Subject: pattern sewing machine for thick webbing

We build production lines for makers of lifting slings, safety harnesses and tow belts. For these lines we need an automatic pattern sewing machine. It should hold the webbing and sew programmed lockstitch patterns (EN 1492-1 asks for lockstitch) in thick thread. We expect to take 200 a year.

The sewing field is 500 x 200 mm. Stacks are 8 to 22 mm thick, thread is up to 1 mm thick and stitches are up to 10 mm long. We need 400 stitches a minute on 12 mm work and 250 on 22 mm. Our hardest webbing takes 300 N at the needle. The work weighs up to 5 kg, and each stitch must land within 0.5 mm. At the end of a pattern both threads must be cut without handwork, and the seam's ends must not fray.

Every customer has his own jigs, up to 700 mm wide. They must bolt on without drilling.

The machine gets a floor space of 1.75 m wide by 1.2 m deep, including everything that moves during sewing. It may weigh 320 kg, because of our customers' upper floors. There is 230 V single phase on a 16 A fuse, and air at 0.6 MPa. The shops are dry but full of lint. They work two shifts, and daily oiling is acceptable.

The emergency stop must meet EN ISO 13850. Stopping must neither release the work nor close the clamp on a hand.

We can pay about €12,000 per machine. How and where the parts are made is up to you.

**Design reasoning**

**What 400 stitches a minute asks of the feed**

The work can only move while the needle is out of it. The needle's stroke is 66 mm and its tip rises 34 mm above the table. With 12 mm work on a thin feed plate, the needle is clear for about 165° of each turn, or 0.0688 s at 400 a minute. A 10 mm stitch in that time needs 4 x 0.010 / 0.0688² = 8.5 m/s². On 22 mm work at 250 a minute the needle is clear for about 120°, or 0.08 s, which needs only 6.3 m/s². The first case sets the drives.

**Main choices**

| Choice | Taken | Alternative, and why it loses |
|---|---|---|
| What moves | The work: about 31 kg in Y with gantry, 5 kg of work and rotor | The head: about 105 kg x 8.5 m/s² = 890 N, before drag |
| Y drive | Two belts on one cross shaft | One belt at the side: 324 N x 0.242 m = 78 N m of yaw on the guides, which shows in the seam |
| Feed motors | Closed-loop steppers, direct | The main shaft's 3.18 N m servo gives 2π x 3.18 / 0.12 = 167 N, so it needs a reducer too, and the price is tight |
| Needle drive | Servo with 5:1 belt | Direct: 3.18 / 0.0366 = 87 N at the needle, and 300 are needed |
| Cabinet | Hung under the table | Behind the table: 1,090 + 150 = 1,240 mm, over the 1,200 allowed |

**Driving the needle through the stack**

A 1 kW servo turns the 20 mm main shaft through 22 and 110 teeth, which gives 15.9 N m. The crank has 33 mm throw and a 70 mm link, and its largest effective lever is 36.6 mm. Before friction, the needle therefore gets at least 15.9 / 0.0366 = 434 N at the servo's rated torque.

The shaft runs in three oiled bronze bushes. With 300 N on the needle and the link leaning 28°, the crank pin takes 300 / cos 28° = 340 N. The front bush then carries 340 x 389 / 322 = 411 N on 20 x 40 mm, or 0.51 MPa. The same 300 N pulls on the four M10 screws between arm and bed. The front pair takes 300 x 546 / 110 = 1,490 N, about 745 N a screw.

**Forming the stitch in thick thread**

A bought barrel shuttle swings in a hardened race under the needle plate. An eccentric, a rod in the pillar and a rocker drive it from the main shaft. A split clamp on the lower crank sets its timing, and a shim behind the race sets the point 0.15 mm from the needle. The size 280 needle has an eye 1.3 mm wide.

A cam works the take-up lever, which gives about 236 mm of thread. The loop round the barrel takes 184 mm plus twice the stack, so 228 mm at 22 mm. That margin is small and needs sewing tests.

The presser foot hops 4 mm on the crank's eccentric rim, which frees the work while it moves. A screw sets the sole's lowest point from 6 to 26 mm above the table.

**Two axes round a fixed arm**

The bed stands in the middle, so the Y rails lie on both sides of it, 580 mm apart under the table. Posts come up through slots and carry the gantry under the arm. Y uses size 20 rails with two blocks each. X has one such rail with two blocks 160 mm apart.

All feed pulleys have 24 teeth at 5 mm, or 120 mm a turn.

| Axis | Needed | Motor | Force at 70% / full torque |
|---|---|---|---|
| Y | 31 x 8.5 + 60 N drag = 324 N | 12 N m | 440 / 628 N |
| X | 14 x 8.5 + 60 N drag = 179 N | 8 N m | 293 / 419 N |

At 70% torque the 8 N m motor would give Y only 293 N, which is too little. The Y coupling is rated at 21 N m. The left Y pulley has a clamp hub and is locked last, once the gantry is square.

**Clamp and jigs**

The work frame closes on a 1 mm feed plate. Two cylinders of 20 mm bore press it down with 2 x 188 N, and it opens 25 mm. Frame, plate and holders hang on a 780 mm beam with four T-slots on its front, so a jig bolts on beside them or in their place. To the right it may reach 350 mm from the beam's middle. The chain guard begins 632 mm right of the needle and the beam travels up to 255 mm that way, which leaves 632 - 255 - 350 = 27 mm. A jig flush with the beam's right end would strike the guard. Frame and feed plate are laser cut, so each job can have its own opening. The standard window is 530 x 220 mm, because the foot reaches 13 mm to the left of the needle and 8 mm to its other sides. A window of 500 x 120 mm would be stiffer, but would leave only about 479 x 104 mm to sew in.

**Cutting both threads**

Scissors leave ends that fray, so hot knives melt them. The lower knife parts the bobbin thread. The feed then draws the seam's end 80 mm to the right, under the upper knife. This leaves about 70 mm of tail in the needle. The price is that a pattern must end at least 80 mm from the field's left end. The brief sets no such limit, so the buyer must be asked whether his patterns allow it.

**Pieces at 200 a year**

This volume pays for foundry patterns and extrusion dies, but not for press tools.

| Pieces | Material | Process and what it asks |
|---|---|---|
| Arm, bed | Cast iron | Sand cast with 1.5° draft and 4 mm stock; faced and line bored |
| Stand | S235 tube 50 x 50 x 4 | Sawn, welded, powder coated; vent holes |
| Deck, 12 mm | S235 | Laser cut; seats of head and rails milled in one holding |
| Most covers, cabinet | DC01 | Laser cut and bent |
| Crank, cam, eccentric | 42CrMo4 | Milled and hardened; 0.5 mm root radii for the quench |
| Shafts and bars | Hardened shaft steel | Sawn and ground |
| Bushes | Phosphor bronze | Turned; reamed again after pressing |
| Sliders, bearing blocks, carriage | 6061-T6 | Milled, anodised |
| X guide, beam | 6063-T6 | Extruded, sawn |
| Work frame; feed plate | S235; 304 | Laser cut; the plate is also bent |
| Table boards | Plywood | Routed; 304 skin at the front |

The deck's 430 x 385 mm window saves about 16 kg. Motors, rails, belts, cylinders, valves and electrical units are bought.

**Cables, air and stopping**

Two upright chains serve the gantry and a lying one serves the beam. The lying chain swings 300 mm past the table's right edge, where somebody could walk into it. A fixed guard of 1.5 mm sheet therefore encloses the swing on every side but the table's, and stays at least 25 mm clear of it, so that no finger is crushed. A wrapped bundle climbs the pillar to the head. The stop button opens a two-channel safety relay. Valves and knives lose their supply at once and the servo brakes; 0.5 s later the contactor drops all drives. The clamp has a bistable valve, which alone would let a moving clamp finish its stroke of up to 25 mm on a hand. Each of its two air lines therefore has a shut-off valve on the beam, about 0.2 m of hose before the first cylinder. Without current these valves shut, lock the air in and halt the frame. The controller clears their output at a stop. It sets it again only on a new clamp command, and after the bistable valve, so the reset alone moves nothing.

**Assembly and service**

1. Weld the stand, then shim and bolt on the deck.
2. Hang the cabinet and fit its units.
3. Fit the Y rails, cross shaft, belts and motor.
4. Build the head on the bench and lower it onto four posts.
5. Add servo and belt, and slide in the table boards from front and rear.
6. Pass the gantry under the arm, square it, then add the beam, the cable chains, the chain guard and the screen.

The bobbin is drawn from under the table, where a recess in the front board leaves room for the hand. The steel skin runs closed over the recess, so that the feed plate's front bar can't catch in it. The air regulator comes out downward with the table in place.

**Check against the brief**

- Lockstitch: met.
- Field: met for travel, 500 x 200 mm in a window of 530 x 220 mm; not met for grip at the front, nor for patterns that end in its left 80 mm, unless the buyer can let them end further right. At the field's ends the foot stays 15 - 13 = 2 mm and 10 - 8 = 2 mm off the frame. The cylinders press only at the rear, and under the same force the frame's side bars yield (220 / 120)³ = 6.2 times as far at the front as beside a 120 mm window. Each bar, 60 x 4 mm, springs up 1 mm there under only 3 x 210,000 x 320 / 220³ = 19 N, so the front hardly grips. It needs stiffer side bars or a hold-down at the front, and the grip there must then be tested.
- Stacks of 8 to 22 mm: met for foot and clamp; sole set from 6 to 26 mm, clamp opening 25 mm. At 22 mm the take-up has only 236 - 228 = 8 mm of thread to spare. If sewing tests show that this is too little, the cam needs more lift.
- 1 mm thread: passes the 1.3 mm eye; the thread supply is to be tested.
- Speed with 10 mm stitches and 5 kg: met on force, 324 of 440 N in Y and 179 of 293 N in X; seam quality to be tested.
- 300 N at the needle: met, 434 N before friction.
- 0.5 mm accuracy: to be tested. At full motor torque the cross shaft's twist accounts for 0.14 mm.
- Thread cutting and ends: to be tested.
- Jigs of 700 mm: met, 780 mm of slots, of which 390 + 350 = 740 mm can carry a jig clear of the chain guard; the standard frame comes off where it is in the way.
- Floor space: met, about 1,590 x 1,090 mm during sewing, with the chain guard, which stands 327 mm past the table's right edge. For service, the cabinet's open door reaches about 420 mm past the table's left edge.
- Mass: 287 kg by estimate; to be weighed.
- Supply: met, 1,800 W of 3,680 W, with air at 0.6 MPa.
- Two shifts in lint: to be tested. Bushes are oiled daily; the idlers have sealed bearings. The cabinet's fan blows air in through a bare wire guard and must get a filter mat.
- Stop: shut work stays held, an open clamp stays open, and one that is closing is halted by the shut-off valves. At 100 mm/s it moves 100 x 0.02 = 2 mm while they shut, and then sinks further as the locked-in air gives. How far the frame still sinks, and how long the locked-in air holds shut work down and an open frame up, must be tested. Conformity to EN ISO 13850 is to be tested. It asks for a yellow background behind the red button, so the stop box, now black, must be changed for a yellow one.
- Price: not costed; the parts and the work must be priced against the €12,000 before release. Steppers without reducers, cut and bent covers and bought units serve it.

One more limit: work under only one end of the frame, or only under its front, takes the clamp's guides to about their rated moment, by estimate. The free side must be packed.

design.py (build123d, millimetres) builds the pieces and their assembly, and ends with product, the parts list, where each made piece names the folder of its shop programs. Its other words: bodies: what moves as one, the first standing still; joins: how the copies of a body hold; joints: a tree, each at 0 in the pose drawn; stops: copies that meet at the end of a range; loops: pins that close a linkage; couples: gears, screws, belts and cables; followers: pushed along until they touch; springs: their two ends; cables: drawn only; order: each copy with the way it comes from, and how far; show: about six seconds of the product at work; along: threaded on before the wire is fixed; slings: cloth or cord fast to two bodies; yearly: how many are made in a year; spec: the ratings, loads, sizes and flows of such a product; drives: what moves each axis; tools: tool points with their payload. Part 1 of 5:

FILE: design.py
"""Places are measured from the needle hole in the table top: X to the operator's right, Y along the arm, Z up.
ON_FLOOR stands the machine on the floor, with its cabinet toward -y."""

from collections import Counter
from contextlib import contextmanager
from functools import cache
from math import acos, asin, atan2, cos, degrees, dist, pi, radians, sin, sqrt, tan

from build123d import *


# Table
TABLE_HEIGHT, TABLE_HALF, TABLE_FRONT, TABLE_REAR = 760, 600, -245, 845
SKIN, SKIN_REAR, SKIN_LIP, BOARD, BAND = 2, 295, 45, 36, 2
BOARD_Z = (-SKIN - BOARD, -SKIN)
FRONT_BOARD_Y, REAR_BOARD_Y = (-222, 503), (513, TABLE_REAR - BAND)
NOTCH_HALF, NOTCH_REAR = 57, -120
BOBBIN_WAY = -98
SCREEN_POST, SCREEN_TURN, SCREEN_TUBE, SCREEN_BEND, SCREEN_RISE, SCREEN_REACH = (480, 470), -20, 34, 120, 290, 235

# Stand and cabinet
TUBE, TUBE_WALL, TUBE_CORNER = 50, 4, 6
STAND_TOP, STAND_LOW, FOOT_PLATE = -155, -690, 10
LEG_X, OUTER_X, LEG_Y, BEARER_Y = 225, 365, (-95, 785), (70, 520)
TOP_RAIL_Z, LOW_RAIL_Z = STAND_TOP - TUBE / 2, STAND_LOW + TUBE / 2
DECK, DECK_SHIM, SEAT, POST_SEAT = 12, 1, 1, 39
DECK_TOP = STAND_TOP + DECK_SHIM + DECK
SEAT_Z = DECK_TOP - SEAT
PAD_X, TAB_X, PAD, WASHER = 165, 40, 5, 1.6
CABINET_X, CABINET_Y, CABINET_Z, CABINET_WALL = (-382, -251), (-120, 547), (-632, STAND_TOP - TUBE), 1.5
DOOR_Y, DOOR_Z, DOOR_DEPTH = (-102, 527), (-620, -218), 10
DOOR_X = CABINET_X[0] - 0.5 - DOOR_DEPTH
HINGE, HINGE_Z, LOCK, FAN, INLET = (CABINET_X[0] - 6, DOOR_Y[1] + 6), (-550, -290), (-45, -430), (-308, -282), (-278, -550)
BACKPLATE_X, GROMMET_Y, GROMMET_Z = -272, (170, 300, 420), -226

# Head
THROAT, SHAFT_Z, HEAD_TOP, FACE_Y, HEAD_X, HEAD_LOW = 413, 260, 330, -35, (-62, 32), 108
PILLAR_HALF, PILLAR_REAR, COVER_X = 70, 572, -75
BED_HALF, BED_Y, BED_TOP, BED_PLATE, BED_LOW, BED_FOOT = 129, (-70, 585), -SKIN, 16, -66, -70
DRAFT, STOCK, BED_PARTING, TOOLING = 1.5, 4, -8, 6.5
# The arm's sections: y, half width, underside, top
ARM_ROWS = [(100, 28, 204, 326), (130, 35, 213, 326), (160, 44, 217, 326), (190, 48, 217, 326), (220, 49, 216, 326), (250, 49, 215, 326),
            (280, 49, 214, 326), (310, 49, 212, 326), (340, 49, 209, 326), (370, 49, 203, 326), (400, 49, 189, 326), (440, 49, 150, 326)]
ARM_HALF = ARM_ROWS[-1][1]
GUARD_R, GUARD_SMALL_R, GUARD_Y, SERVO = 100, 52, (PILLAR_REAR + 6, 620), (-139, 91)
HOUSING_X, HOUSING_Y, HOUSING_TOP, HOUSING_R = (-222, -76), (434, 571), 172, 28
CAP_Y, LID_Y, POT_R, POT_BORE, POT_Z = 245, 366, 33, 58, (9, 19)
FACE_PLATE_Y, SIDE_BRACKET_Y, STOP_BRACKET_X = FACE_Y - 3, FACE_Y - 6, -90

# Stitch mechanism
PLAY, PRESS, IRON_PRESS, END_PLAY, LEAD = 0.04, 0.03, 0.02, 0.2, 0.4
MAIN_D, BAR_D, LOWER_D, ROCK_D = 20, 12, 14, 10
MAIN_Y, MAIN_BUSH_Y, PIN_Y, KEY_Y = (22, 646), (65.1, 387, 533), (38, 50, 506), (580, 640)
MAIN_BUSH, MAIN_OIL, LOWER_OIL = 40, 12, (6, 22)  # length, and oil holes from the bushes' front ends
MAIN_SEATS, FRONT_FLANGE_Y = (24, 26, 28), 72
POSE = 40  # degrees past needle-top at which the needle-up switch stops the main shaft, and the threads are cut
THROW, LINK, HOP, CRANK_R = 33, 70, 4, 45
NEEDLE_BAR, NEEDLE_OUT, NEEDLE_SEAT, CLAMP_UP = 300, 72, 16, 117
BAR_BUSH, BAR_BUSH_Z = 28, (115, 317)
TAKE_UP, TAKE_UP_LENGTH, TAKE_UP_SWING, TAKE_UP_X = (92, 296), 174, 40, -44
ROLLER_ARM, ROLLER_X, ROLLER_R = 32, 10, 8
TAKE_UP_PIN_X, TAKE_UP_END = (TAKE_UP_X - 9, ROLLER_X), TAKE_UP_X - 14
# The take-up gives 236 mm of thread, and dwells until the loop is round the barrel, which takes 184 mm and twice the work's thickness
CAM_FALL, CAM_RISE = (20, 255), (284, 380)  # degrees of the main shaft from the pose
SHUTTLE_Z, SHUTTLE_R, RACE_Y, RACE_R, RACE_BORE, RACE_SHIM, THREAD_WINDOW = -47, 35, 20, 48, 62, 0.5, 30
HEEL, SHUTTLE_THROAT, POINT, HORN_PLAY = -47, 141, 153, 3  # degrees round the shuttle
BARREL_D, BARREL_Y, HORN_Y, DRIVER_Y, DRIVER_PIN_Y = 30, (-40, -7.95), (-7.5, -2.5), (1.5, 5.5, 10.9), 6.2
ECCENTRIC, ECCENTRIC_D, ECCENTRIC_ANGLE, ROD_Y = 17, 60, -44, 484
SHUTTLE_LEAD = 38  # the point turns 19 degrees behind the needle and passes it at 4 mm of rise; the throat goes 200 degrees past it
HUB_D, ROOT_R = 36, 0.5
JOURNAL_Y, STUD_D, STUD_Y, TRACK_Z = (ROD_Y, ROD_Y + 12.1 + ROOT_R), 10, (13.7, 21.5), (21.5, 27.5)
ROCKER_X, ROCKER_ARM, LOWER_THROW, SLIDE_BLOCK = 30, 23, 24, 18
LOWER_CRANK_Y, CLAMP_LUG, SLIT = (441, 455), 26, 1.5
LOWER_BUSHES = [(0, 11), (0, 400.9), (ROCKER_X, 505)]
WICKS = [(0, ROD_Y + 6, 328), (-16, 462, 328)]  # oiled daily like the bushes; they feed the eccentric strap and the slide block
PRESSER, TAPPET, LIFTER_GUIDE, LIFTER_Z, SOLE_Z, FOOT_LIFT = (-28, -3), (0, 28), (-52, -3), 198, 36, 30
SOLE_HALF, SOLE_BEVEL, LIFTER_BORE = 8, 2.5, 35
HOP_SET, TAPPET_FLAT, HOP_ROLLER, HOP_AXLE = 20, 5, (3, 10, 4), 4  # the sole's lowest point is set from 6 to 26 above the table
LEVER_X, LEVER_PIVOT, LEVER_NOSE, LEVER_TAIL, LIFT_STROKE = (-72, -66), (188, 334), (32, 330), (312, 322), 25
LIFT_X, LIFT_Z = sum(LEVER_X) / 2, 360
SPOT_D, SPOT_DEPTH = 14, 0.4  # spot faces under the pivots' heads leave lever and link their end play, whatever the plate and its coat
BURNER_X, BURNER_Z, BURNER_STROKE, BURNER_NUT = 99, (75, -48), (30, 20), 4
# After the last stitch the lower knife parts the bobbin thread. The X feed then draws the seam's end under the upper knife, which sets
# the stitch and pulls 70 mm of tail through the needle's eye; so a pattern ends at least this far from the field's left end
PULL_OFF = 80
PLATE_X, PLATE_Y, THUMB_NUT, BARREL_NUT = (-32, 32), (-14, 42), 8, 30

# Feed
X_NOW, X_FIELD, Y_NOW, Y_FIELD, OVERRUN, CLAMP_LIFT = -155, 500, -15, 200, 5, 25
X_RANGE, Y_RANGE = ((-now - field / 2 - OVERRUN, field / 2 + OVERRUN - now) for now, field in ((X_NOW, X_FIELD), (Y_NOW, Y_FIELD)))
BELT_PITCH, BELT_WIDTH, BELT_BACK, FEED_TEETH, SERVO_TEETH, MAIN_TEETH = 5, 25, 2, 24, 22, 110  # HTD 5M
BELT_TRAVEL, CLAMP_HALF, CLAMP_THICK = 3, 32, 8
RAIL_PITCH, RAIL_HEIGHT, BLOCK_HEIGHT, X_RAIL, Y_RAIL, BUFFER = 60, 17.5, 30, 760, 380, 10  # HGR20 rails, HGH20CA blocks
Y_RAIL_X, Y_BELT_X, SLIDER_Y, SLIDER_HALF, SLIDER, Y_PULLEY_Y = 290, 242, 412, 80, 12, (170, 680)
COUPLING_X, COUPLING_D, COUPLING_HUB, SPIDER, CROSS_KEY, STEPPER_OUT = 277, 40, 25, 16, 22, 37
CROSS_KEY_X = (Y_BELT_X, COUPLING_X + 12)
BEARING = (31.98, 9)  # N7 seat for a 6002 bearing
GUIDE_HALF, GUIDE_Y, GUIDE_Z, SHELF_Z, X_RAIL_Y, X_BELT_Y, X_PULLEY_X = 445, (202, 287), (13, 53), 28, 222, 262.5, (-395, 420)
BEAM_HALF, BEAM_Y, BEAM_Z, SLOT_Z, CARRIAGE_HALF = 390, (172, 192), (12, 92), (22, 42, 62, 82), 120
HANGER_X, HOLDER_X, HOLDER_PLATE, LIFT_BLOCK_Z, LIFT_RAIL_Z = 55, 140, 8, 39.5, (10, 94)
LIFT_RAIL, LIFT_BLOCK, LIFT_BLOCK_Y = (15, 12.5), (34, 56.8), (4.5, 24)  # EGR15U rail and EGH15CA block, from the rail's seat
LIFT_GROOVE, SHOE = 2, 11  # the rail stands in a groove of its holder plate
SHOE_Y = (LIFT_GROOVE - LIFT_BLOCK_Y[1] - SHOE, LIFT_GROOVE - LIFT_BLOCK_Y[1])
FRAME_HALF, FRAME_Y, FRAME_Z = 325, (-155, 163), (1.8, 5.8)  # frame and feed plate are cut to suit the job
WINDOW_HALF, WINDOW_Y = 265, (-125, 95)  # the whole field, with room for the foot round it
FEED_PLATE_Z, FEED_TAB_X, SLIDE_FILM = (0.3, 1.3), (-93, 0, 93), 0.25
CLAMP_CYLINDER, CLAMP_Y = (36, 19.5 + CLAMP_LIFT), -19  # side and length of a compact cylinder of bore 20
CLAMP_PORT_Z = FRAME_Z[1] + CLAMP_CYLINDER[1] + 12
CHAIN_X, CHAIN_Y, CHAIN_LOOP_Y, CHAIN_Z, X_CHAIN_LOOP, X_CHAIN_R, CHAIN_WALL = 345, 305, 585, 110, 620, 65, 1.5
CHAIN_GUARD_X, CHAIN_GUARD_Y, CHAIN_GUARD_Z = (500, 632, 927), (56, 468), (-65, 150)  # at least 25 clear of the X chain's swing, and of jigs that reach no more than 350 right of the beam's middle
SHUT_OFF_X, SHUT_OFF_HALF = 190, 26

ON_FLOOR = Pos(0, 0, TABLE_HEIGHT) * Rot(0, 0, 90)
HERE = Location()
RIGHT, LEFT, BACK, FRONT, UP, DOWN = (1, 0, 0), (-1, 0, 0), (0, 1, 0), (0, -1, 0), (0, 0, 1), (0, 0, -1)
SIDES, CUT = (1, -1), Mode.SUBTRACT


def polar(r, angle, about=(0, 0)):
    return about[0] + r * cos(radians(angle)), about[1] + r * sin(radians(angle))


def heading(a, b):
    return degrees(atan2(b[1] - a[1], b[0] - a[0]))


def both(half, middle=0):
    return middle - half, middle + half


def pulley_radius(teeth):
    """Over the teeth of an HTD 5M pulley, whose pitch line lies 0.57 further out."""
    return teeth * BELT_PITCH / 2 / pi - 0.57


def facing(way, at, turn=0):
    """Places a piece with its own Z along way."""
    across = BACK if way in (RIGHT, LEFT) else RIGHT
    return Plane(at, x_dir=across if way in (RIGHT, LEFT, BACK, FRONT, UP, DOWN) else None, z_dir=way).location * Rot(0, 0, turn)


def take_up_drop(turn):
    """The share of its swing by which the take-up has dropped, when the main shaft has turned so far from the pose."""
    turn = (turn - CAM_FALL[0]) % 360 + CAM_FALL[0]
    fallen, risen = (min(max((turn - a) / (b - a), 0), 1) for a, b in (CAM_FALL, CAM_RISE))
    return (cos(pi * risen) - cos(pi * fallen)) / 2


# The linkages as they stand, in X and Z, but the lifter's pin in Y and Z
CRANK_PIN = polar(THROW, 90 + POSE, (0, SHAFT_Z))
CLAMP_Z = CRANK_PIN[1] - sqrt(LINK ** 2 - CRANK_PIN[0] ** 2)
ROD_LENGTH, ROCKER = SHAFT_Z - SHUTTLE_Z, (ROCKER_X, SHUTTLE_Z)
ROD_TOP = polar(ECCENTRIC, ECCENTRIC_ANGLE, (0, SHAFT_Z))
ROD_SPAN = dist(ROCKER, ROD_TOP)
ROCKER_ANGLE = heading(ROCKER, ROD_TOP) + degrees(acos((ROCKER_ARM ** 2 + ROD_SPAN ** 2 - ROD_LENGTH ** 2) / (2 * ROCKER_ARM * ROD_SPAN))) - 180
ROD_FOOT = polar(-ROCKER_ARM, ROCKER_ANGLE, ROCKER)
SHUTTLE_ANGLE = ROCKER_ANGLE + degrees(asin(ROCKER_X * sin(radians(ROCKER_ANGLE)) / LOWER_THROW))
LOWER_PIN = polar(-LOWER_THROW, SHUTTLE_ANGLE, (0, SHUTTLE_Z))
LIFTER_PIN = (PRESSER[1], LIFTER_Z)
TAKE_UP_NOW = TAKE_UP_SWING * take_up_drop(0)

FEED_R = pulley_radius(FEED_TEETH)
SLIDER_Z, CARRIAGE_Z = SEAT_Z + BLOCK_HEIGHT, GUIDE_Z[1] + BLOCK_HEIGHT
Y_SHAFT_Z, X_SHAFT_Z = SLIDER_Z + FEED_R, CARRIAGE_Z - BELT_BACK - FEED_R
Y_RAIL_Y = SLIDER_Y + sum(Y_RANGE) / 2
Y_MOTOR_X = COUPLING_X + COUPLING_HUB + SPIDER + STEPPER_OUT
Y_STOP = SLIDER_HALF + (Y_RANGE[1] - Y_RANGE[0]) / 2 + BUFFER
X_STOP = CARRIAGE_HALF + X_FIELD / 2 + OVERRUN + BUFFER

# Where the pieces stand that are built round an origin of their own
LEGS = [(s * LEG_X, y) for y in LEG_Y for s in SIDES]
BRACKETS = [*(Pos(s * OUTER_X, y + way * TUBE / 2, 0) * Rot(0, 0, 90 * way) for y, way in zip(LEG_Y, (-1, 1)) for s in SIDES),
            *(Pos(s * (OUTER_X + TUBE / 2), y, 0) * Rot(0, 0, 90 - 90 * s) for y in (440, 580) for s in SIDES),
            *(Pos(s * 170, y - TUBE / 2, 0) * Rot(0, 0, -90) for y in BEARER_Y for s in SIDES)]
JOINERS = [facing(way, (s * TABLE_HALF, (FRONT_BOARD_Y[1] + REAR_BOARD_Y[0]) / 2, sum(BOARD_Z) / 2)) for s, way in zip(SIDES, (RIGHT, LEFT))]
HEAD_POSTS = [(s * 102, y) for y in BEARER_Y for s in SIDES]
DOWELS = [(s * 70, 490) for s in SIDES]
DOWEL_D, DOWEL_LENGTH, DOWEL_SUNK, DOWEL_SLIP = 8, 24, 12, 0.03  # each pair is one round dowel and one diamond pin
PIN_COLLAR_D, PIN_RECESS = 11, 2  # the diamond pin's collar is shut in between the two pieces
Y_RAILS = [Pos(s * Y_RAIL_X, Y_RAIL_Y, SEAT_Z) * Rot(0, 0, 90) for s in SIDES]
X_RAIL_AT = Pos(0, X_RAIL_Y, GUIDE_Z[1])
Y_STOPS = [rail * Rot(0, 0, turn) * Pos(Y_STOP, 0, 0) for rail in Y_RAILS for turn in (0, 180)]
X_STOPS = [X_RAIL_AT * Rot(0, 0, turn) * Pos(X_STOP, 0, 0) for turn in (0, 180)]
SLIDERS = [Pos(s * Y_RAIL_X, SLIDER_Y, SLIDER_Z) * Rot(0, 0, 90 - 90 * s) for s in SIDES]
Y_CLAMPS = [slider * Pos(Y_BELT_X - Y_RAIL_X, 0, 0) for slider in SLIDERS]
BEARING_BLOCKS = [Pos(s * (Y_BELT_X + 17), Y_PULLEY_Y[1], DECK_TOP) * Rot(0, 0, 90 - 90 * s) for s in SIDES]
PEDESTAL_DOWELS = [Pos(8, s * 14, 0) * Rot(0, 0, 90) for s in SIDES]  # they set the cross shaft's two bearings in line
ROUND_PINS, DIAMOND_PINS = ([Pos(*in_bed, BED_TOP - DOWEL_SUNK), *(place * in_deck * Pos(0, 0, -DOWEL_SUNK) for place in BEARING_BLOCKS)]
                            for in_bed, in_deck in zip(DOWELS, PEDESTAL_DOWELS))
IDLER_BLOCKS = [Pos(s * (Y_BELT_X + 15.1), Y_PULLEY_Y[0], DECK_TOP) * Rot(0, 0, 90 - 90 * s) for s in SIDES]
Y_PULLEYS, Y_IDLERS = ([facing(way, (s * Y_BELT_X, y, Y_SHAFT_Z), 90 - 90 * way[0]) for s, way in zip(SIDES, (LEFT, RIGHT))] for y in Y_PULLEY_Y[::-1])
X_PULLEY, X_IDLER = (facing(BACK, (x, X_BELT_Y, X_SHAFT_Z), 180) for x in X_PULLEY_X)
Y_MOTOR, X_MOTOR = facing(LEFT, (Y_MOTOR_X, Y_PULLEY_Y[1], Y_SHAFT_Z), 180), facing(FRONT, (X_PULLEY_X[0], GUIDE_Y[1] + 10, X_SHAFT_Z))
COUPLING = facing(RIGHT, (COUPLING_X, Y_PULLEY_Y[1], Y_SHAFT_Z))
SKIRTS = [Pos(s * (Y_RAIL_X + 27), 360, DECK_TOP) * Rot(0, 0, 90 - 90 * s) for s in SIDES]
GANTRY_ARMS = [Pos(s * Y_RAIL_X, 0, SHELF_Z) for s in SIDES]
CHAIN_BRACKETS = [Pos(s * Y_RAIL_X, CHAIN_Y, SHELF_Z + 12) * Rot(0, 0, 90 - 90 * s) for s in SIDES]
END_PLATES = [Pos(s * (GUIDE_HALF + 3), 0, 0) for s in SIDES]
# Needle-up, Y home and X home: each target passes 1 to 1.5 mm before its switch
X_HOME, Y_HOME = -240, (-Y_BELT_X - 18, 298)
SENSORS = [facing(BACK, (82, 581.5, SHAFT_Z)), facing(UP, (*Y_HOME, SLIDER_Z - CLAMP_THICK - 1)), facing(FRONT, (X_HOME, GUIDE_Y[1], CARRIAGE_Z + 5))]
BEAM = Pos(X_NOW, 0, 0)
X_CLAMP = BEAM * Pos(0, X_BELT_Y, CARRIAGE_Z) * Rot(0, 0, 90)
SHUT_OFF = BEAM * Pos(SHUT_OFF_X, sum(BEAM_Y) / 2, BEAM_Z[1])
HANGERS, HOLDERS = ([BEAM * Pos(s * x, BEAM_Y[0] - HOLDER_PLATE, 0) for s in SIDES] for x in (HANGER_X, HOLDER_X))
MAIN = Pos(0, 0, SHAFT_Z)
LOWER = Pos(0, 0, SHUTTLE_Z) * Rot(0, -SHUTTLE_ANGLE, 0)
SHUTTLE_AT = LOWER * Rot(0, -SHUTTLE_LEAD, 0)
DRIVER_PIN = LOWER * facing(RIGHT, (-11, DRIVER_PIN_Y, 0))
ROCKER_AT = Pos(ROCKER_X, 0, SHUTTLE_Z) * Rot(0, -ROCKER_ANGLE, 0)
SHAFT_COLLAR = facing(BACK, (ROCKER_X, 545.1, SHUTTLE_Z))
RACE = facing(FRONT, (0, RACE_Y, SHUTTLE_Z))
TAKE_UP_AT = Pos(0, *TAKE_UP)
ROLLER_ARM_AT = Pos(ROLLER_X, *TAKE_UP) * Rot(TAKE_UP_NOW - TAKE_UP_SWING / 2, 0, 0)
NEEDLE_BAR_AT, PRESSER_AT = Pos(0, 0, CLAMP_Z - CLAMP_UP), Pos(*PRESSER, 0)
SERVO_AT = facing(BACK, (SERVO[0], PILLAR_REAR, SERVO[1]), 180)
SERVO_PULLEY, MAIN_PULLEY = (facing(BACK, (x, 600, z), 180) for x, z in (SERVO, (0, SHAFT_Z)))
FLYWHEEL = facing(BACK, (0, 615, SHAFT_Z), 270)
GUARD_SLOPE = heading((0, SHAFT_Z), SERVO) - degrees(acos((GUARD_R - GUARD_SMALL_R) / dist((0, SHAFT_Z), SERVO)))
SEAM = polar(25, GUARD_SLOPE + 90, polar(GUARD_R, GUARD_SLOPE, (0, SHAFT_Z)))
SEAM_AT = Pos(SEAM[0], sum(GUARD_Y) / 2, SEAM[1]) * Rot(0, -GUARD_SLOPE, 0) * facing(RIGHT, (0, 0, 0))
LIFT_CYLINDER = Pos(LIFT_X, LEVER_TAIL[0], LIFT_Z)
BURNERS = [Pos(PULL_OFF, 0, BURNER_Z[0]), facing(RIGHT, (BURNER_X + BURNER_NUT, 0, BURNER_Z[1]))]
TENSIONERS = [facing(RIGHT, (62, 152, 256)), facing(RIGHT, (56, 205, 298)), facing(RIGHT, (PILLAR_HALF - 1, 490, 296)),
              facing(LEFT, (HEAD_X[0], -19, 126)), facing(FRONT, (-46, SIDE_BRACKET_Y, 130)), facing(LEFT, (STOP_BRACKET_X, -2, 366))]
SCREEN_ARM = Pos(*SCREEN_POST, BOARD_Z[1]) * Rot(0, 0, SCREEN_TURN)
SCREEN_FLANGE = SCREEN_ARM * facing(BACK, (0, -SCREEN_REACH - 5, SCREEN_RISE))
SWITCH_BOX, MANIFOLD, REGULATOR = Pos(-495, -122, BOARD_Z[0]), Pos(0, 625, DECK_TOP), Pos(120, 708, DECK_TOP)
GUN = facing(RIGHT, (OUTER_X + TUBE / 2, -55, TOP_RAIL_Z - 10))
# Units on the backplate: width, height, depth, and their places in Y and Z
UNITS = {"Servo drive": (130, 160, 55, [(440, -345)]), "Stepper drive": (97, 150, 52, [(310, -345), (200, -345)]),
         "Controller": (170, 120, 40, [(45, -322)]), "Stepper supply": (215, 115, 50, [(395, -520)]), "Logic supply": (97, 129, 30, [(228, -518)]),
         "Burner transformer": (66, 56, 60, [(132, -550)]), "Mains filter": (50, 70, 40, [(62, -545)]),
         "Contactor": (45, 77, 85, [(5, -545)]), "Breaker": (36, 80, 70, [(-45, -545)]), "Safety relay": (23, 90, 85, [(137, -450)])}
UNIT_PLACES = {name: [facing(LEFT, (BACKPLATE_X, y, z), 180) for y, z in unit[3]] for name, unit in UNITS.items()}
PCB, PCB_SPACER = (120, 80), 8
PCB_AT = facing(LEFT, (BACKPLATE_X - PCB_SPACER, 60, -445), 180)
SOCKETS = {"supply": (-44, 32), "controller": (-4, 32), "fan": (43, 32), "burner": (-44, -32), "cooler": (-33, -32), "valves": (-15, -32), "stop": (30, -32),
           "contactor": (43, -32), "shut-off": (8, -32), "needle up": (50, 15), "X home": (50, 0), "Y home": (50, -15)}
MAINS = (-20, GROMMET_Z)
GLANDS = [facing(FRONT, (INLET[0], CABINET_Y[0], INLET[1])), facing(RIGHT, (CABINET_X[1], *MAINS))]
BED_WAYS = [(-100, 421), (-100, 465), (100, 465)]
EARTHS = [facing(LEFT, (BACKPLATE_X, -45, -445), 180), facing(UP, (-175, 88, DECK_TOP), 90), facing(RIGHT, (DOOR_X + 1.5, 460, -440))]


# ---------------------------------------------------------------- features, used inside BuildPart and BuildSketch

def across(axis, at):
    """The sketch plane across an axis; its coordinates are Y, Z for "X", X, Z for "Y" and X, Y for "Z"."""
    return {"X": Plane.YZ.offset(at), "Y": Plane.XZ.offset(-at), "Z": Plane.XY.offset(at)}[axis]


def outline(*corners):
    """A polygon; a corner's third number is its radius."""
    area = sum(a[0] * b[1] - b[0] * a[1] for a, b in zip(corners, corners[1:] + corners[:1]))
    with BuildSketch() as sketch:
        Polygon(*[corner[:2] for corner in corners[::1 if area > 0 else -1]], align=None)
        for u, v, *radius in corners:
            if radius and radius[0]:
                fillet(sketch.vertices().sort_by_distance((u, v, 0))[0], radius[0])
    return sketch.sketch


def rect(us, vs, radius=0):
    return outline((us[0], vs[0], radius), (us[1], vs[0], radius), (us[1], vs[1], radius), (us[0], vs[1], radius))


def disc(d, at=(0, 0)):
    with BuildSketch() as sketch:
        with Locations(at):
            Circle(d / 2)
    return sketch.sketch


def flatted(d, flats):
    with BuildSketch() as sketch:
        Circle(d / 2)
        Rectangle(flats, d + 1, mode=Mode.INTERSECT)
    return sketch.sketch


def web(*eyes):
    """Circles (u, v, radius), each joined to the next by its tangents."""
    with BuildSketch() as sketch:
        for a, b in zip(eyes, eyes[1:]):
            way, spread = heading(a, b), degrees(acos((a[2] - b[2]) / dist(a[:2], b[:2])))
            with BuildLine():
                near = ThreePointArc(*(polar(a[2], way + turn, a) for turn in (spread, 180, -spread)))
                far = ThreePointArc(*(polar(b[2], way + turn, b) for turn in (-spread, 0, spread)))
                Line(near @ 1, far @ 0)
                Line(far @ 1, near @ 0)
            make_face()
    return sketch.sketch


def sector(inner, outer, start, end):
    with BuildSketch() as sketch:
        with BuildLine():
            rim = CenterArc((0, 0), outer, start, end - start)
            hub = CenterArc((0, 0), inner, end, start - end)
            Line(rim @ 1, hub @ 0)
            Line(hub @ 1, rim @ 0)
        make_face()
    return sketch.sketch


def folded(t, *path):
    """The section of a bent sheet: path is one face, and the metal lies on its left. A third number is an inside radius other than t."""
    ways = [heading(a, b) for a, b in zip(path, path[1:])]
    near, far = [], []
    for corner, before, after in zip(path, ways[:1] + ways, ways + ways[-1:]):
        turn, inside = (after - before + 180) % 360 - 180, (*corner, t)[2]
        near.append((*corner[:2], (inside + t * (turn > 0)) * bool(turn)))
        far.append((*polar(t / cos(radians(turn / 2)), before + turn / 2 + 90, corner), (inside + t * (turn < 0)) * bool(turn)))
    return outline(*near, *far[::-1])


def prism(axis, sketch, span, mode=Mode.ADD, taper=0):
    """Extrudes a sketch along an axis, from the first value of span to the second."""
    plane, way = across(axis, span[0]), Vector({"X": RIGHT, "Y": BACK, "Z": UP}[axis]) * (1 if span[1] > span[0] else -1)
    for face in (plane * sketch).faces():
        extrude(face if face.normal_at().dot(way) > 0 else -face, abs(span[1] - span[0]), way, taper=taper, mode=mode)


def block(xs, ys, zs, mode=Mode.ADD):
    prism("Z", rect(xs, ys), zs, mode)


def turned(*profile, mode=Mode.ADD):
    """Revolves corners (radius, z) about Z."""
    revolve(Plane.XZ * outline(*profile), Axis.Z, mode=mode)


def sleeve(bore, d, length, lead=0.5):
    """A turned ring on Z with a lead-in at each edge."""
    r, big = bore / 2, d / 2
    turned((r + lead, 0), (big - lead, 0), (big, lead), (big, length - lead), (big - lead, length), (r + lead, length), (r, length - lead), (r, lead))


def shafting(axis, d, span):
    """A shaft with a lead-in at each end."""
    with BuildPart() as shaft:
        prism(axis, disc(d), span)
        chamfer(shaft.edges().filter_by(GeomType.CIRCLE), LEAD)
    add(shaft.part)


PITCH = {3: 0.5, 4: 0.7, 5: 0.8, 6: 1, 8: 1.25, 10: 1.5, 12: 1.75}
CLEARANCE = {2.5: 2.8, 3: 3.4, 4: 4.5, 4.2: 4.6, 5: 5.5, 6: 6.6, 8: 9, 10: 11, 12: 13.5}
CAP_HEAD = {3: 5.5, 4: 7, 5: 8.5, 6: 10, 8: 13, 10: 16, 12: 18}
HEX_KEY = {3: 2.5, 4: 3, 5: 4, 6: 5, 8: 6, 10: 8, 12: 10}
NUT_SEAT = {3: 4.2, 4: 5.4, 8: 11}
SHOULDER_THREAD = {6: 5, 8: 6, 10: 8, 12: 10}


BATCHES = []


@contextmanager
def drilling():
    """The holes given inside are cut as one feature."""
    BATCHES.append([])
    yield
    cutters = BATCHES.pop()
    if BATCHES:
        BATCHES[-1] += cutters
    elif cutters:
        add(cutters, mode=CUT)


def hole(at, way, d, depth, kind="drilled", blind=False, sink=0, pitch=0):
    """A "drilled", "reamed", "tapped" or "flat" (counterbored) hole from its mouth; sink is the diameter of its countersink."""
    r, pitch = d / 2, pitch or PITCH.get(d)
    wall = [(sink / 2, 0), (r, sink / 2 - r), (r, depth)] if sink else [(r, 0), (r, depth)]
    if kind == "tapped" and blind:
        wall += [(round(d - pitch + 0.01, 1) / 2, z) for z in (depth, depth + 3 * pitch)]
    section = Face(Wire.make_polygon([(radius, 0, z) for radius, z in [(0, 0), *wall, (0, wall[-1][1])]]))
    with drilling():
        BATCHES[-1].append(Plane(at, z_dir=way) * Solid.revolve(section, 360, Axis.Z))


def pin_seats(mouths, tight, thickness):
    """Through holes that a dowel and a diamond pin are pressed into; the second has a recess for the collar."""
    hole(mouths[1], DOWN, PIN_COLLAR_D + 1, PIN_RECESS, "flat", blind=True)
    for (x, y, z), recess in zip(mouths, (0, PIN_RECESS)):
        hole((x, y, z - recess), DOWN, DOWEL_D - tight, thickness - recess, "reamed", sink=DOWEL_D + 1)


class Screws:
    """A pattern of like screws. Their heads bear at seats, their shanks point along way and pass through grip before the thread bites.
    The pattern stands at each of the places in "at". The holes go into the piece being built: into one that shares the pattern's
    coordinates, or, given the piece's own place, wherever a copy of the pattern meets it."""
    patterns, used = [], Counter()

    def __init__(self, kind, d, length, grip, way, seats, at=(HERE,)):
        self.kind, self.d, self.length, self.grip = kind, d, length, grip
        self.name = f"{kind} screw {'' if kind in ('Wood', 'Pan', 'Shoulder') else 'M'}{d}x{length}"
        self.own = [Plane(seat, z_dir=-Vector(way)).location for seat in seats]
        self.places = [place * seat for place in at for seat in self.own]
        self.copies = [f"{self.name}-{Screws.used[self.name] + k + 1}" for k in range(len(self.places))]
        Screws.used[self.name] += len(self.places)
        Screws.patterns.append(self)

    def axes(self, piece_at, below):
        planes = [Plane(seat) for seat in self.own] if piece_at is None else [Plane(piece_at.inverse() * place) for place in self.places]
        return [(plane.origin - plane.z_dir * below, -plane.z_dir) for plane in planes]

    @drilling()
    def clear(self, piece_at=None, sunk=0):
        for seat, way in self.axes(piece_at, 0):
            if sunk:
                hole(seat - way * sunk, way, CAP_HEAD[self.d] + 1.5, sunk, "flat", blind=True)
            hole(seat, way, CLEARANCE[self.d], self.grip, sink={"Countersunk": 2.24, "Wood": 2}.get(self.kind, 0) * self.d)

    def slot(self, along):
        """Slots that let a belt be tensioned."""
        for seat, way in self.axes(HERE, 0):
            with BuildSketch(mode=Mode.PRIVATE) as sketch:
                SlotCenterToCenter(2 * BELT_TRAVEL, CLEARANCE[self.d])
            extrude(Plane(seat, along, way) * sketch.sketch, self.grip, mode=CUT)

    @drilling()
    def seat_nuts(self, piece_at, wall):
        """Holes for rivet nuts in tube, or clinch nuts in sheet."""
        for mouth, way in self.axes(piece_at, self.grip):
            hole(mouth, way, NUT_SEAT[self.d], wall, sink=12 * (self.d == 8))

    def nuts(self, deeper=0):
        return [Plane(mouth, z_dir=way).location for mouth, way in self.axes(HERE, self.grip + deeper)]

    @drilling()
    def tap(self, piece_at=None, through=0):
        d, bite = (SHOULDER_THREAD[self.d], self.d) if self.kind == "Shoulder" else (self.d, self.length - self.grip)
        for mouth, way in self.axes(piece_at, self.grip):
            if self.kind in ("Wood", "Pan"):
                hole(mouth, way, round(0.7 * d, 1), bite + 1, blind=True)
            else:
                hole(mouth, way, d, through or bite + 2 * PITCH[d], "tapped", blind=not through)


def pivots(d, length, way, mouths, at=(HERE,)):
    """Shoulder screws, given by the mouths of their tapped holes."""
    return Screws("Shoulder", d, length, length + END_PLAY, way, [Vector(mouth) - Vector(way) * (length + END_PLAY) for mouth in mouths], at)


def set_screws(d, length, way, on_axis, shaft, wall, at=(HERE,)):
    """Set screws whose tips bear on a shaft, in a hub whose face lies at wall from the axis."""
    return Screws("Set", d, length, shaft / 2 + length - wall, way, [Vector(p) - Vector(way) * (shaft / 2 + length) for p in on_axis], at)


def square(pitch, z, other=0):
    return [(s * pitch / 2, t * (other or pitch) / 2, z) for s in SIDES for t in SIDES]


def rail_holes(length):
    count = int(length // RAIL_PITCH)
    return [(k - count / 2) * RAIL_PITCH for k in range(count + 1)]


# ---------------------------------------------------------------- screwed joints
# Sizes that anywhere clamp less than their diameter are bought with a locking patch; the other screws in head and feed go in with medium thread locker.

BRACKET_BOLTS = Screws("Hex", 8, 20, 3 + WASHER, LEFT, [(3 + WASHER, s * 11, TOP_RAIL_Z) for s in SIDES], BRACKETS)
TABLE_SCREWS = Screws("Pan", 4.2, 25, 3, UP, [(23, s * 14, BOARD_Z[0] - 3) for s in SIDES], BRACKETS)
SKIN_SCREWS = Screws("Wood", 2.5, 16, SKIN, DOWN, [(s * x, y, 0) for x, y in ((105, -140), (500, -140), (500, 60)) for s in SIDES])
JOINER_SCREWS = Screws("Wood", 2.5, 16, 2, DOWN, [(s * 20, 0, 2) for s in SIDES], JOINERS)
DECK_SCREWS = Screws("Cap", 8, 30, DECK + DECK_SHIM, DOWN, [(x, y, DECK_TOP) for y in BEARER_Y for x in (-200, -150, 150, 200)])
SWITCH_SCREWS = Screws("Pan", 4.2, 25, 3, UP, [(s * 52, 0, -3) for s in SIDES], [SWITCH_BOX])
SCREEN_FOOT_SCREWS = Screws("Pan", 4.2, 25, 5, DOWN, square(40, 5), [SCREEN_ARM])
SCREEN_SCREWS = Screws("Cap", 4, 12, 5, DOWN, square(40, 5), [SCREEN_FLANGE])
SKIRT_SCREWS = Screws("Button", 5, 10, 1.5, DOWN, [(14, y, 1.5) for y in (-220, 0, 220)], SKIRTS)
COUPLING_GUARD_SCREWS = Screws("Button", 5, 10, 1.5, DOWN, [(x, Y_PULLEY_Y[1] + 44, DECK_TOP + 1.5) for x in (287, 331)])
GUN_PEG = pivots(6, 12, LEFT, [GUN.position])
MANIFOLD_SCREWS = Screws("Cap", 4, 12, 4, DOWN, [(s * 58, 0, 4) for s in SIDES], [MANIFOLD])
REGULATOR_SCREWS = Screws("Cap", 4, 12, 4, UP, [(s * 14, 0, -DECK - 4) for s in SIDES], [REGULATOR])

CABINET_SCREWS = Screws("Cap", 8, 20, 2, UP, [(x, y, CABINET_Z[1] - 2) for y in BEARER_Y for x in (-322, -295)])
STAND_SCREWS = (BRACKET_BOLTS, DECK_SCREWS, CABINET_SCREWS)
UNIT_SCREWS = {name: Screws("Button", 4, 8, 3, DOWN, [(0, s * (unit[1] / 2 + 5), 3) for s in SIDES], UNIT_PLACES[name]) for name, unit in UNITS.items()}
PCB_SCREWS = Screws("Cap", 3, 14, PCB_SPACER + 1.6, DOWN, square(PCB[0] - 10, 1.6, PCB[1] - 10), [PCB_AT])
FAN_AT = facing(FRONT, (FAN[0], CABINET_Y[0], FAN[1]))
FAN_SCREWS = Screws("Button", 4, 35, 26.5 + CABINET_WALL, DOWN, square(71.5, 1.5), [FAN_AT])  # 80 mm fan

Y_RAIL_SCREWS = Screws("Cap", 5, 20, 9, DOWN, [(x, 0, 9) for x in rail_holes(Y_RAIL)], Y_RAILS)
X_RAIL_SCREWS = Screws("Cap", 5, 20, 9, DOWN, [(x, 0, 9) for x in rail_holes(X_RAIL)], [X_RAIL_AT])
Y_STOP_SCREWS, X_STOP_SCREWS = (Screws("Cap", 5, 20, 10, DOWN, [(8, s * 14, 10) for s in SIDES], at) for at in (Y_STOPS, X_STOPS))
SLIDER_SCREWS = Screws("Cap", 5, 12, 6.5, DOWN, [(x, y + s * 40, z) for s in SIDES for x, y, z in square(32, 6.5, 36)], SLIDERS)
CARRIAGE_SCREWS = Screws("Cap", 5, 10, 4.5, DOWN, [(x + s * 80, y + X_RAIL_Y, z) for s in SIDES for x, y, z in square(36, CARRIAGE_Z + 4.5, 32)], [BEAM])
POST_SCREWS = Screws("Cap", 6, 20, 5.5, UP, [(0, s * 16, 6.5) for s in SIDES], SLIDERS)
Y_CLAMP_SCREWS, X_CLAMP_SCREWS = (Screws("Cap", 5, 12, 4.5, DOWN, square(36, 4.5, 50), at) for at in (Y_CLAMPS, [X_CLAMP]))
PEDESTAL_SCREWS = Screws("Cap", 6, 25, 14, DOWN, [(8, s * 31, 14) for s in SIDES], BEARING_BLOCKS)
IDLER_SCREWS = Screws("Cap", 8, 25, DECK, UP, [(8, s * 30, -DECK) for s in SIDES], IDLER_BLOCKS)
Y_AXLES = pivots(12, 40, RIGHT, [(0, 0, Y_SHAFT_Z - DECK_TOP)], IDLER_BLOCKS)
X_AXLE = pivots(12, 40, BACK, [(X_PULLEY_X[1], GUIDE_Y[1] + 0.6, X_SHAFT_Z)])
Y_PULLEY_SCREWS = set_screws(5, 6, FRONT, [(0, 0, 20)], 15, 14, Y_PULLEYS[:1])
Y_PHASING_SCREW = Screws("Cap", 5, 16, 6 + SLIT / 2, RIGHT, [(-6, 12.8, 22.5)], Y_PULLEYS[1:])
X_PULLEY_SCREW = set_screws(5, 6, FRONT, [(0, 0, 20)], 14, 14, [X_PULLEY])
COUPLING_SCREWS = [set_screws(6, 10, FRONT, [(0, 0, z)], shaft, COUPLING_D / 2, [COUPLING]) for z, shaft in ((12, 15), (54, 14))]
Y_MOTOR_SCREWS, X_MOTOR_SCREWS = (Screws("Cap", 5, 20, 12, UP, square(69.6, -12), [at]) for at in (Y_MOTOR, X_MOTOR))  # NEMA 34
Y_PLATE_SCREWS = Screws("Cap", 5, 20, 10, FRONT, [(s * 54, DECK_TOP - Y_SHAFT_Z + 10, 5) for s in SIDES], [Y_MOTOR])
SHELF_MIDDLE = (GUIDE_Z[0] + SHELF_Z) / 2
X_PLATE_SCREWS = Screws("Cap", 5, 16, 4.5, FRONT, [(X_PULLEY_X[0] + x, GUIDE_Y[1] + 4.5, SHELF_MIDDLE) for x in (-18, 18, 58)])
IDLER_PLATE_SCREWS = Screws("Cap", 6, 25, 15, FRONT, [(X_PULLEY_X[1] + x, GUIDE_Y[1] + 15, SHELF_MIDDLE) for x in (-44, -17, 10)])
ARM_POST_SCREWS = Screws("Cap", 6, 35, 5.5 + SHELF_Z - GUIDE_Z[0], DOWN, [(0, SLIDER_Y + s * 16, 5.5) for s in SIDES], GANTRY_ARMS)
SWITCH_PLATE_SCREWS = Screws("Cap", 5, 16, 8, FRONT, [(x, GUIDE_Y[1] + 8, SHELF_MIDDLE) for x in both(11, X_HOME)])
ARM_SHELF_SCREWS = Screws("Cap", 5, 16, 6, DOWN, [(x, y + 266, z) for x, y, z in square(32, 6, 26)], GANTRY_ARMS)
END_HOLES = [(X_RAIL_Y, 33), (262, SHELF_MIDDLE)]
END_SCREWS = [Screws("Button", 5, 16, 6, (-s, 0, 0), [(s * (GUIDE_HALF + 6), y, z) for y, z in END_HOLES]) for s in SIDES]
HOOD_SCREWS = Screws("Button", 4, 8, 2, BACK, [(x, GUIDE_Y[1] - 2, 100) for x in both(20, X_PULLEY_X[0])])
CHAIN_BRACKET_SCREWS = Screws("Button", 5, 10, 4, DOWN, [(-12, s * 8, 4) for s in SIDES], CHAIN_BRACKETS)
CHAIN_SCREWS = Screws("Button", 4, 6, CHAIN_WALL, DOWN, [(CHAIN_X - Y_RAIL_X, s * 8, CHAIN_Z + CHAIN_WALL - SHELF_Z - 12) for s in SIDES], CHAIN_BRACKETS)
CHAIN_FOOT_Y = (526, 538)
CHAIN_FOOT_SCREWS = Screws("Pan", 4.2, 25, CHAIN_WALL, DOWN, [(s * CHAIN_X, y, BOARD_Z[1] + CHAIN_WALL) for s in SIDES for y in CHAIN_FOOT_Y])
CHAIN_SHELF_SCREWS = Screws("Button", 4, 12, 4, DOWN, [(X_PULLEY_X[1] + x, GUIDE_Y[1] + 7.5, BEAM_Z[1]) for x in (-24, 12)])
X_CHAIN_Y = (sum(BEAM_Y) / 2, sum(BEAM_Y) / 2 + 2 * X_CHAIN_R)
X_CHAIN_FOOT_SCREWS = Screws("Button", 4, 6, CHAIN_WALL, DOWN, [(x, X_CHAIN_Y[1], BEAM_Z[1] + CHAIN_WALL) for x in (394, 406)])
X_CHAIN_SCREWS = Screws("Button", 5, 6, CHAIN_WALL, DOWN, [(BEAM_HALF - x, X_CHAIN_Y[0], BEAM_Z[1] + CHAIN_WALL) for x in (42, 28)], [BEAM])
CHAIN_GUARD_SCREWS = Screws("Pan", 4.2, 25, 1.5, UP, [(x, y, BOARD_Z[0] - 1.5) for x in (520, 575) for y in (90, 200, 325, 435)])
SHUT_OFF_SCREWS = Screws("Button", 5, 8, 3, DOWN, [(s * 33, 0, 3) for s in SIDES], [SHUT_OFF])
BEAM_SCREWS = Screws("Button", 5, 8, 3, FRONT, [(x, BEAM_Y[1] + 3, SLOT_Z[2]) for x in (-100, -30, 30, 100)], [BEAM])
FEED_PLATE_SCREWS = Screws("Button", 5, 6, 1, BACK, [(x, BEAM_Y[0] - 1, SLOT_Z[0]) for x in FEED_TAB_X], [BEAM])
HANGER_SCREWS = Screws("Button", 5, 8, 3, BACK, [(0, HOLDER_PLATE - 3, z) for z in SLOT_Z[::2]], HANGERS)
HOLDER_SCREWS = Screws("Button", 5, 8, 3, BACK, [(s * 21, HOLDER_PLATE - 3, z) for s, z in ((1, SLOT_Z[3]), (1, SLOT_Z[0]), (-1, SLOT_Z[0]))], HOLDERS)
LIFT_RAIL_SCREWS = Screws("Cap", 4, 16, 7.2, BACK, [(0, LIFT_GROOVE - 7.2, z) for z in SLOT_Z[::3]], HOLDERS)  # EGR15U rail; the tips end in the beam's slots
SHOE_SCREWS = Screws("Cap", 4, 12, 7, BACK, [(x, SHOE_Y[1] - 7, LIFT_BLOCK_Z + z) for x, z, _ in square(26, 0)], HOLDERS)  # EGH15CA block
FRAME_SHOE_SCREWS = Screws("Countersunk", 4, 12, 4, UP, [(s * 22, sum(SHOE_Y) / 2, FRAME_Z[0]) for s in SIDES], HOLDERS)
FRAME_CYLINDER_SCREWS = Screws("Countersunk", 4, 12, 4, UP, [(s * 14, CLAMP_Y, FRAME_Z[0]) for s in SIDES], HANGERS)
CLAMP_ROD_SCREWS = Screws("Button", 5, 16, 8, DOWN, [(0, CLAMP_Y, BEAM_Z[1])], HANGERS)

HEAD_BOLTS = Screws("Cap", 12, 140, -15 - SEAT_Z, DOWN, [(x, y, -15) for x, y in HEAD_POSTS])
PILLAR_BOLTS = Screws("Cap", 10, 35, 15, UP, [(s * 66, y, BED_TOP - 15) for y in (436, 546) for s in SIDES])
GUARD_PLATE_SCREWS = Screws("Cap", 10, 20, 6, FRONT, [(x, GUARD_Y[0], z) for x, z in ((-22, 84), (22, 84), (22, 132))])  # outside the guard
SERVO_SCREWS = Screws("Cap", 6, 14, 8, UP, [(*polar(45, 45 + 90 * k), -8) for k in range(4)], [SERVO_AT])  # 80 mm flange, PCD 90
GUARD_POSTS = [(-92, 185), (-62, 150)]
SEAM_SCREWS = Screws("Button", 4, 6, 1.5, DOWN, square(22, 0, 30), [SEAM_AT])
GUARD_SCREWS = Screws("Button", 5, 50, GUARD_Y[1] - GUARD_Y[0] + 1.5, FRONT, [(x, GUARD_Y[1] + 1.5, z) for x, z in GUARD_POSTS])
SERVO_PULLEY_SCREW = set_screws(5, 6, FRONT, [(0, 0, -19)], 19, 16, [SERVO_PULLEY])
MAIN_PULLEY_SCREW = set_screws(6, 10, RIGHT, [(0, 0, -18.5)], MAIN_D - PLAY, 22, [MAIN_PULLEY])
FLYWHEEL_SCREW = set_screws(6, 10, FRONT, [(0, 0, 11.5)], MAIN_D - PLAY, 24, [FLYWHEEL])
HOUSING_SCREWS = Screws("Pan", 4.2, 25, 1.5, DOWN, [(HOUSING_X[0] - 13, y, BOARD_Z[1] + 1.5) for y in (465, 545)])
COVER_SCREWS = Screws("Button", 5, 12, 3, RIGHT, [(COVER_X - 3, y, z) for y in (440, 527) for z in (183, 283)])
COVER_PLUG = Screws("Button", 6, 6, 0, RIGHT, [(COVER_X - 3, 468, 228)])
LID_SCREWS = Screws("Button", 4, 8, 2, DOWN, [(0, LID_Y + s * 22, HEAD_TOP + 2) for s in SIDES])
FACE_SCREWS = Screws("Button", 5, 10, 3, BACK, [(-15, FACE_PLATE_Y, z) for z in (165, 312)])
CHEEK_SCREWS = Screws("Button", 4, 8, 1.5, RIGHT, [(HEAD_X[0] - 1.5, y, z) for y, z in ((-26, 170), (110, 270), (70, 323.5))])
SPRING_GUARD_SCREWS = Screws("Button", 4, 8, 1.5, RIGHT, [(HEAD_X[0] - 1.5, y, z) for y, z in ((24, 122), (61, 160))])
CRANK_GUARD_SCREWS = Screws("Button", 4, 8, 1.5, LEFT, [(HEAD_X[1] + 1.5, y, z) for y, z in ((-14, 128), (26, 128), (79, 195))])
POCKET_COVER_SCREWS = Screws("Button", 4, 8, 1.5, LEFT, [(HEAD_X[1] + 1.5, 100, z) for z in (270, 322)])
SIDE_BRACKET_SCREWS = Screws("Cap", 6, 16, 6, BACK, [(x, SIDE_BRACKET_Y, 128) for x in (-20, 8)])
THREAD_GUIDE_SCREWS = Screws("Button", 4, 6, 1.5, BACK, [(-6, SIDE_BRACKET_Y - 1.5, z) for z in (120, 138)])
STOP_BRACKET_SCREWS = Screws("Button", 5, 12, 5, DOWN, [(-52, y, HEAD_TOP + 5) for y in (-25, -2)])
STOP_BOX_SCREWS = Screws("Button", 4, 14, 5, RIGHT, [(STOP_BRACKET_X, y, 393) for y in (-6.5, 3.5)])
NEEDLE_PLATE_SCREWS = Screws("Countersunk", 4, 12, 4, DOWN, [(s * 22, 33, 0) for s in SIDES])
RACE_SCREWS = Screws("Cap", 5, 20, 9, DOWN, [(*polar(17.5, angle), 9) for angle in (30, 150, 270)], [RACE])
RING_SCREWS = pivots(6, 16, DOWN, [(s * 41.5, 0, 28) for s in SIDES], [RACE])
LOWER_CRANK_SCREW = Screws("Cap", 6, 20, 10 + SLIT / 2, RIGHT, [(-10, sum(LOWER_CRANK_Y) / 2, 6 - CLAMP_LUG)], [LOWER])
ROCKER_SCREW = set_screws(6, 8, UP, [(0, 470, 0)], LOWER_D - PLAY, 16, [ROCKER_AT])
SHAFT_COLLAR_SCREW = set_screws(6, 8, FRONT, [(0, 0, 6)], LOWER_D - PLAY, 12.5, [SHAFT_COLLAR])
ROD_PIN = pivots(10, 12, FRONT, [(-ROCKER_ARM, ROD_Y, 0)], [ROCKER_AT])
CRANK_SCREW = pivots(10, 8, BACK, [(CRANK_PIN[0], MAIN_Y[0], CRANK_PIN[1] - SHAFT_Z)], [MAIN])
BAR_CLAMP_SCREWS = set_screws(5, 8, LEFT, [(0, 0, s * 5) for s in SIDES], BAR_D - PLAY, 14, [Pos(0, 0, CLAMP_Z)])
NEEDLE_SCREW = set_screws(4, 4, LEFT, [(0, 0, 7)], 3.5, BAR_D / 2, [NEEDLE_BAR_AT])
ROLLER_SCREW = pivots(6, 12, BACK, [(0, ROLLER_R - ROLLER_ARM, 0)], [ROLLER_ARM_AT])
COLLAR_SCREW = set_screws(5, 5, RIGHT, [(0, 0, 7)], BAR_D - PLAY, 11, [PRESSER_AT * Pos(0, 0, LIFTER_Z + 7)])
HOP_Z = BAR_BUSH_Z[1] + BAR_BUSH + FOOT_LIFT + 2
HOP_BAR_SCREW = set_screws(5, 5, BACK, [(*PRESSER, HOP_Z + 7)], BAR_D - PLAY, 11)
HOP_TAPPET_SCREW = set_screws(5, 6, LEFT, [(*TAPPET, HOP_Z + 7)], 2 * TAPPET_FLAT, 11)
FOOT_SCREWS = Screws("Cap", 4, 16, 7, LEFT, [(11, 0, z) for z in (80, 92)], [PRESSER_AT])
LEVER_SCREW = pivots(8, 6, RIGHT, [(LEVER_X[1] + 0.1, *LEVER_PIVOT)])
LINK_TOP_SCREW, LINK_FOOT_SCREW = (pivots(8, 5, RIGHT, [(LEVER_X[0], *at)]) for at in (LEVER_NOSE, LIFTER_PIN))
CLEVIS_BOLT = pivots(6, 16, RIGHT, [(LIFT_X + 8.1, *LEVER_TAIL)])
CYLINDER_SCREWS = Screws("Cap", 5, 12, 3, UP, square(34, -3), [LIFT_CYLINDER])

CYLINDER_PLATE_SCREWS = Screws("Cap", 6, 40, LIFT_Z - HEAD_TOP, DOWN, [(-24, LEVER_TAIL[0] + s * 13, LIFT_Z) for s in SIDES])
BURNER_BLOCK_SCREWS = Screws("Cap", 4, 12, 6, BACK, [(BURNER_X - 3, SIDE_BRACKET_Y, BURNER_Z[0] + s * 6) for s in SIDES])
SHIELD_SCREWS = Screws("Button", 4, 8, 1.5, FRONT, [(BURNER_X - 3, 21.5, BURNER_Z[0] + s * 6) for s in SIDES])
VALVE_SCREWS = Screws("Cap", 4, 16, 6, FRONT, [(44, FACE_Y, z) for z in (140, 175)])
FILTER_SCREWS = Screws("Cap", 4, 16, 6, FRONT, [(56, FACE_Y, z) for z in (198, 212)])
HOSE_SCREWS = Screws("Cap", 4, 16, 6, FRONT, [(91, FACE_Y, z) for z in (134, 145)])
COOLER_SCREWS = Screws("Countersunk", 4, 12, 6, BACK, [(x, SIDE_BRACKET_Y, 230) for x in (56, 67)])


# ---------------------------------------------------------------- stand and table

def stand_tube(axis, length, vent=DOWN):
    """Square tube about its middle, with a vent for welding."""
    prism(axis, rect(both(TUBE / 2), both(TUBE / 2), TUBE_CORNER), both(length / 2))
    prism(axis, rect(both(TUBE / 2 - TUBE_WALL), both(TUBE / 2 - TUBE_WALL), TUBE_CORNER - TUBE_WALL), both(length / 2), CUT)
    hole(Vector(vent) * TUBE / 2, -Vector(vent), 4, TUBE_WALL)


def make_leg():
    with BuildPart() as leg:
        stand_tube("Z", STAND_TOP - TUBE - STAND_LOW - FOOT_PLATE, BACK)
    return leg.part


def make_centre_post():
    with BuildPart() as post:
        stand_tube("Z", STAND_TOP - STAND_LOW - 2 * TUBE, BACK)
    return post.part


def make_end_rail():
    with BuildPart() as rail:
        stand_tube("X", 2 * OUTER_X + TUBE)
        BRACKET_BOLTS.seat_nuts(Pos(0, LEG_Y[0], TOP_RAIL_Z), TUBE_WALL)
    return rail.part


def make_top_side_rail():
    place = Pos(OUTER_X, sum(LEG_Y) / 2, TOP_RAIL_Z)
    with BuildPart() as rail:
        stand_tube("Y", LEG_Y[1] - LEG_Y[0] - TUBE, LEFT)
        BRACKET_BOLTS.seat_nuts(place, TUBE_WALL)
        GUN_PEG.tap(place, through=TUBE_WALL)
    return rail.part


def make_bearer():
    with BuildPart() as bearer:  # carries deck, head and cabinet
        stand_tube("X", 2 * OUTER_X - TUBE, BACK)
        for screws in STAND_SCREWS:
            screws.seat_nuts(Pos(0, BEARER_Y[0], TOP_RAIL_Z), TUBE_WALL)
        for x, _ in HEAD_POSTS[:2]:  # room for the head bolts' tips
            hole((x, 0, TUBE / 2), DOWN, 14, TUBE_WALL)
    return bearer.part


def make_low_side_rail():
    with BuildPart() as rail:
        stand_tube("Y", LEG_Y[1] - LEG_Y[0] - TUBE)
    return rail.part


def make_low_cross_rail():
    with BuildPart() as rail:
        stand_tube("X", 2 * LEG_X - TUBE)
    return rail.part


def make_foot_plate():
    with BuildPart() as plate:
        prism("Z", rect(both(TUBE / 2), both(TUBE / 2), TUBE_CORNER), (0, FOOT_PLATE))
        hole((0, 0, 0), UP, 12, FOOT_PLATE, "tapped")
    return plate.part


def rail_seat():
    """The seat of a Y rail and its stop blocks; the rail is pushed against the ledge on its left."""
    end, ledge = Y_STOP + 24, Y_RAIL / 2 - 5
    return outline((-10, -ledge), (-10, ledge), (-22, ledge, 9), (-22, end, 9), (22, end, 9), (22, -end, 9), (-22, -end, 9), (-22, -ledge, 9))


def make_deck():
    span = (DECK_TOP - DECK, DECK_TOP)
    with BuildPart() as deck:  # the seats of head and Y rails are milled in one holding, and the deck is shimmed until they lie flat again
        prism("Z", outline((-340, 45, 15), (340, 45, 15), (340, 600, 10), (357, 612, 5), (357, 748, 5), (270, 748, 10), (250, 720, 15), (-340, 720, 15)), span)
        prism("Z", rect(both(215), (110, 495), 15), span, CUT)
        for side in SIDES:
            prism("Z", Pos(side * Y_RAIL_X, Y_RAIL_Y) * rail_seat(), (SEAT_Z, DECK_TOP), CUT)
        for at in HEAD_POSTS:
            prism("Z", disc(POST_SEAT, at), (SEAT_Z, DECK_TOP), CUT)
        IDLER_SCREWS.slot(BACK)
        hole((*Y_HOME, DECK_TOP), DOWN, 8, DECK, "tapped", pitch=1)
        for place in BEARING_BLOCKS:
            pin_seats([(place * pin).position for pin in PEDESTAL_DOWELS], PRESS, DECK)
        DECK_SCREWS.clear()
        for screws in (HEAD_BOLTS, Y_RAIL_SCREWS, Y_STOP_SCREWS, PEDESTAL_SCREWS, Y_PLATE_SCREWS, MANIFOLD_SCREWS, REGULATOR_SCREWS,
                       SKIRT_SCREWS, COUPLING_GUARD_SCREWS):
            screws.tap(HERE, through=DECK)
    return deck.part


def make_rail_pad():
    with BuildPart() as pad:
        prism("Z", rect(both(64), both(TUBE / 2), 2), (0, PAD))
        for x, y, z in square(30, PAD, 26):
            hole((x, y, z), DOWN, 6, PAD)
    return pad.part


def make_rail_tab():
    with BuildPart() as tab:
        prism("Z", rect(both(15), (5, 55), 2), (0, PAD))
        hole((0, 20, PAD), DOWN, 9, PAD)
    return tab.part


def make_table_bracket():
    with BuildPart() as bracket:
        prism("Y", folded(3, (32, BOARD_Z[0]), (0, BOARD_Z[0]), (0, TOP_RAIL_Z - 14)), both(TUBE / 2))
        for seat in BRACKET_BOLTS.own:  # the boards are set flush with the bed in these slots
            prism("X", web((seat.position.Y, TOP_RAIL_Z - 4, 4.5), (seat.position.Y, TOP_RAIL_Z + 10, 4.5)), (0, 3), CUT)
        TABLE_SCREWS.clear()
    return bracket.part


def notch():
    return rect(both(NOTCH_HALF), (TABLE_FRONT - 40, NOTCH_REAR), 20)


def table_board(ys):
    """A board with the openings for the bed and for the gantry's posts."""
    prism("Z", rect(both(TABLE_HALF - BAND), ys), BOARD_Z)
    prism("Z", rect(both(BED_HALF + 1.5), (BED_Y[0] - 1.5, BED_Y[1] + 1.5), 10), BOARD_Z, CUT)
    for side in SIDES:
        prism("Z", rect(both(9, side * Y_RAIL_X), (SLIDER_Y + Y_RANGE[0] - 36, SLIDER_Y + Y_RANGE[1] + 50), 7), BOARD_Z, CUT)
    for screws in (TABLE_SCREWS, JOINER_SCREWS, HOUSING_SCREWS):
        screws.tap(HERE)
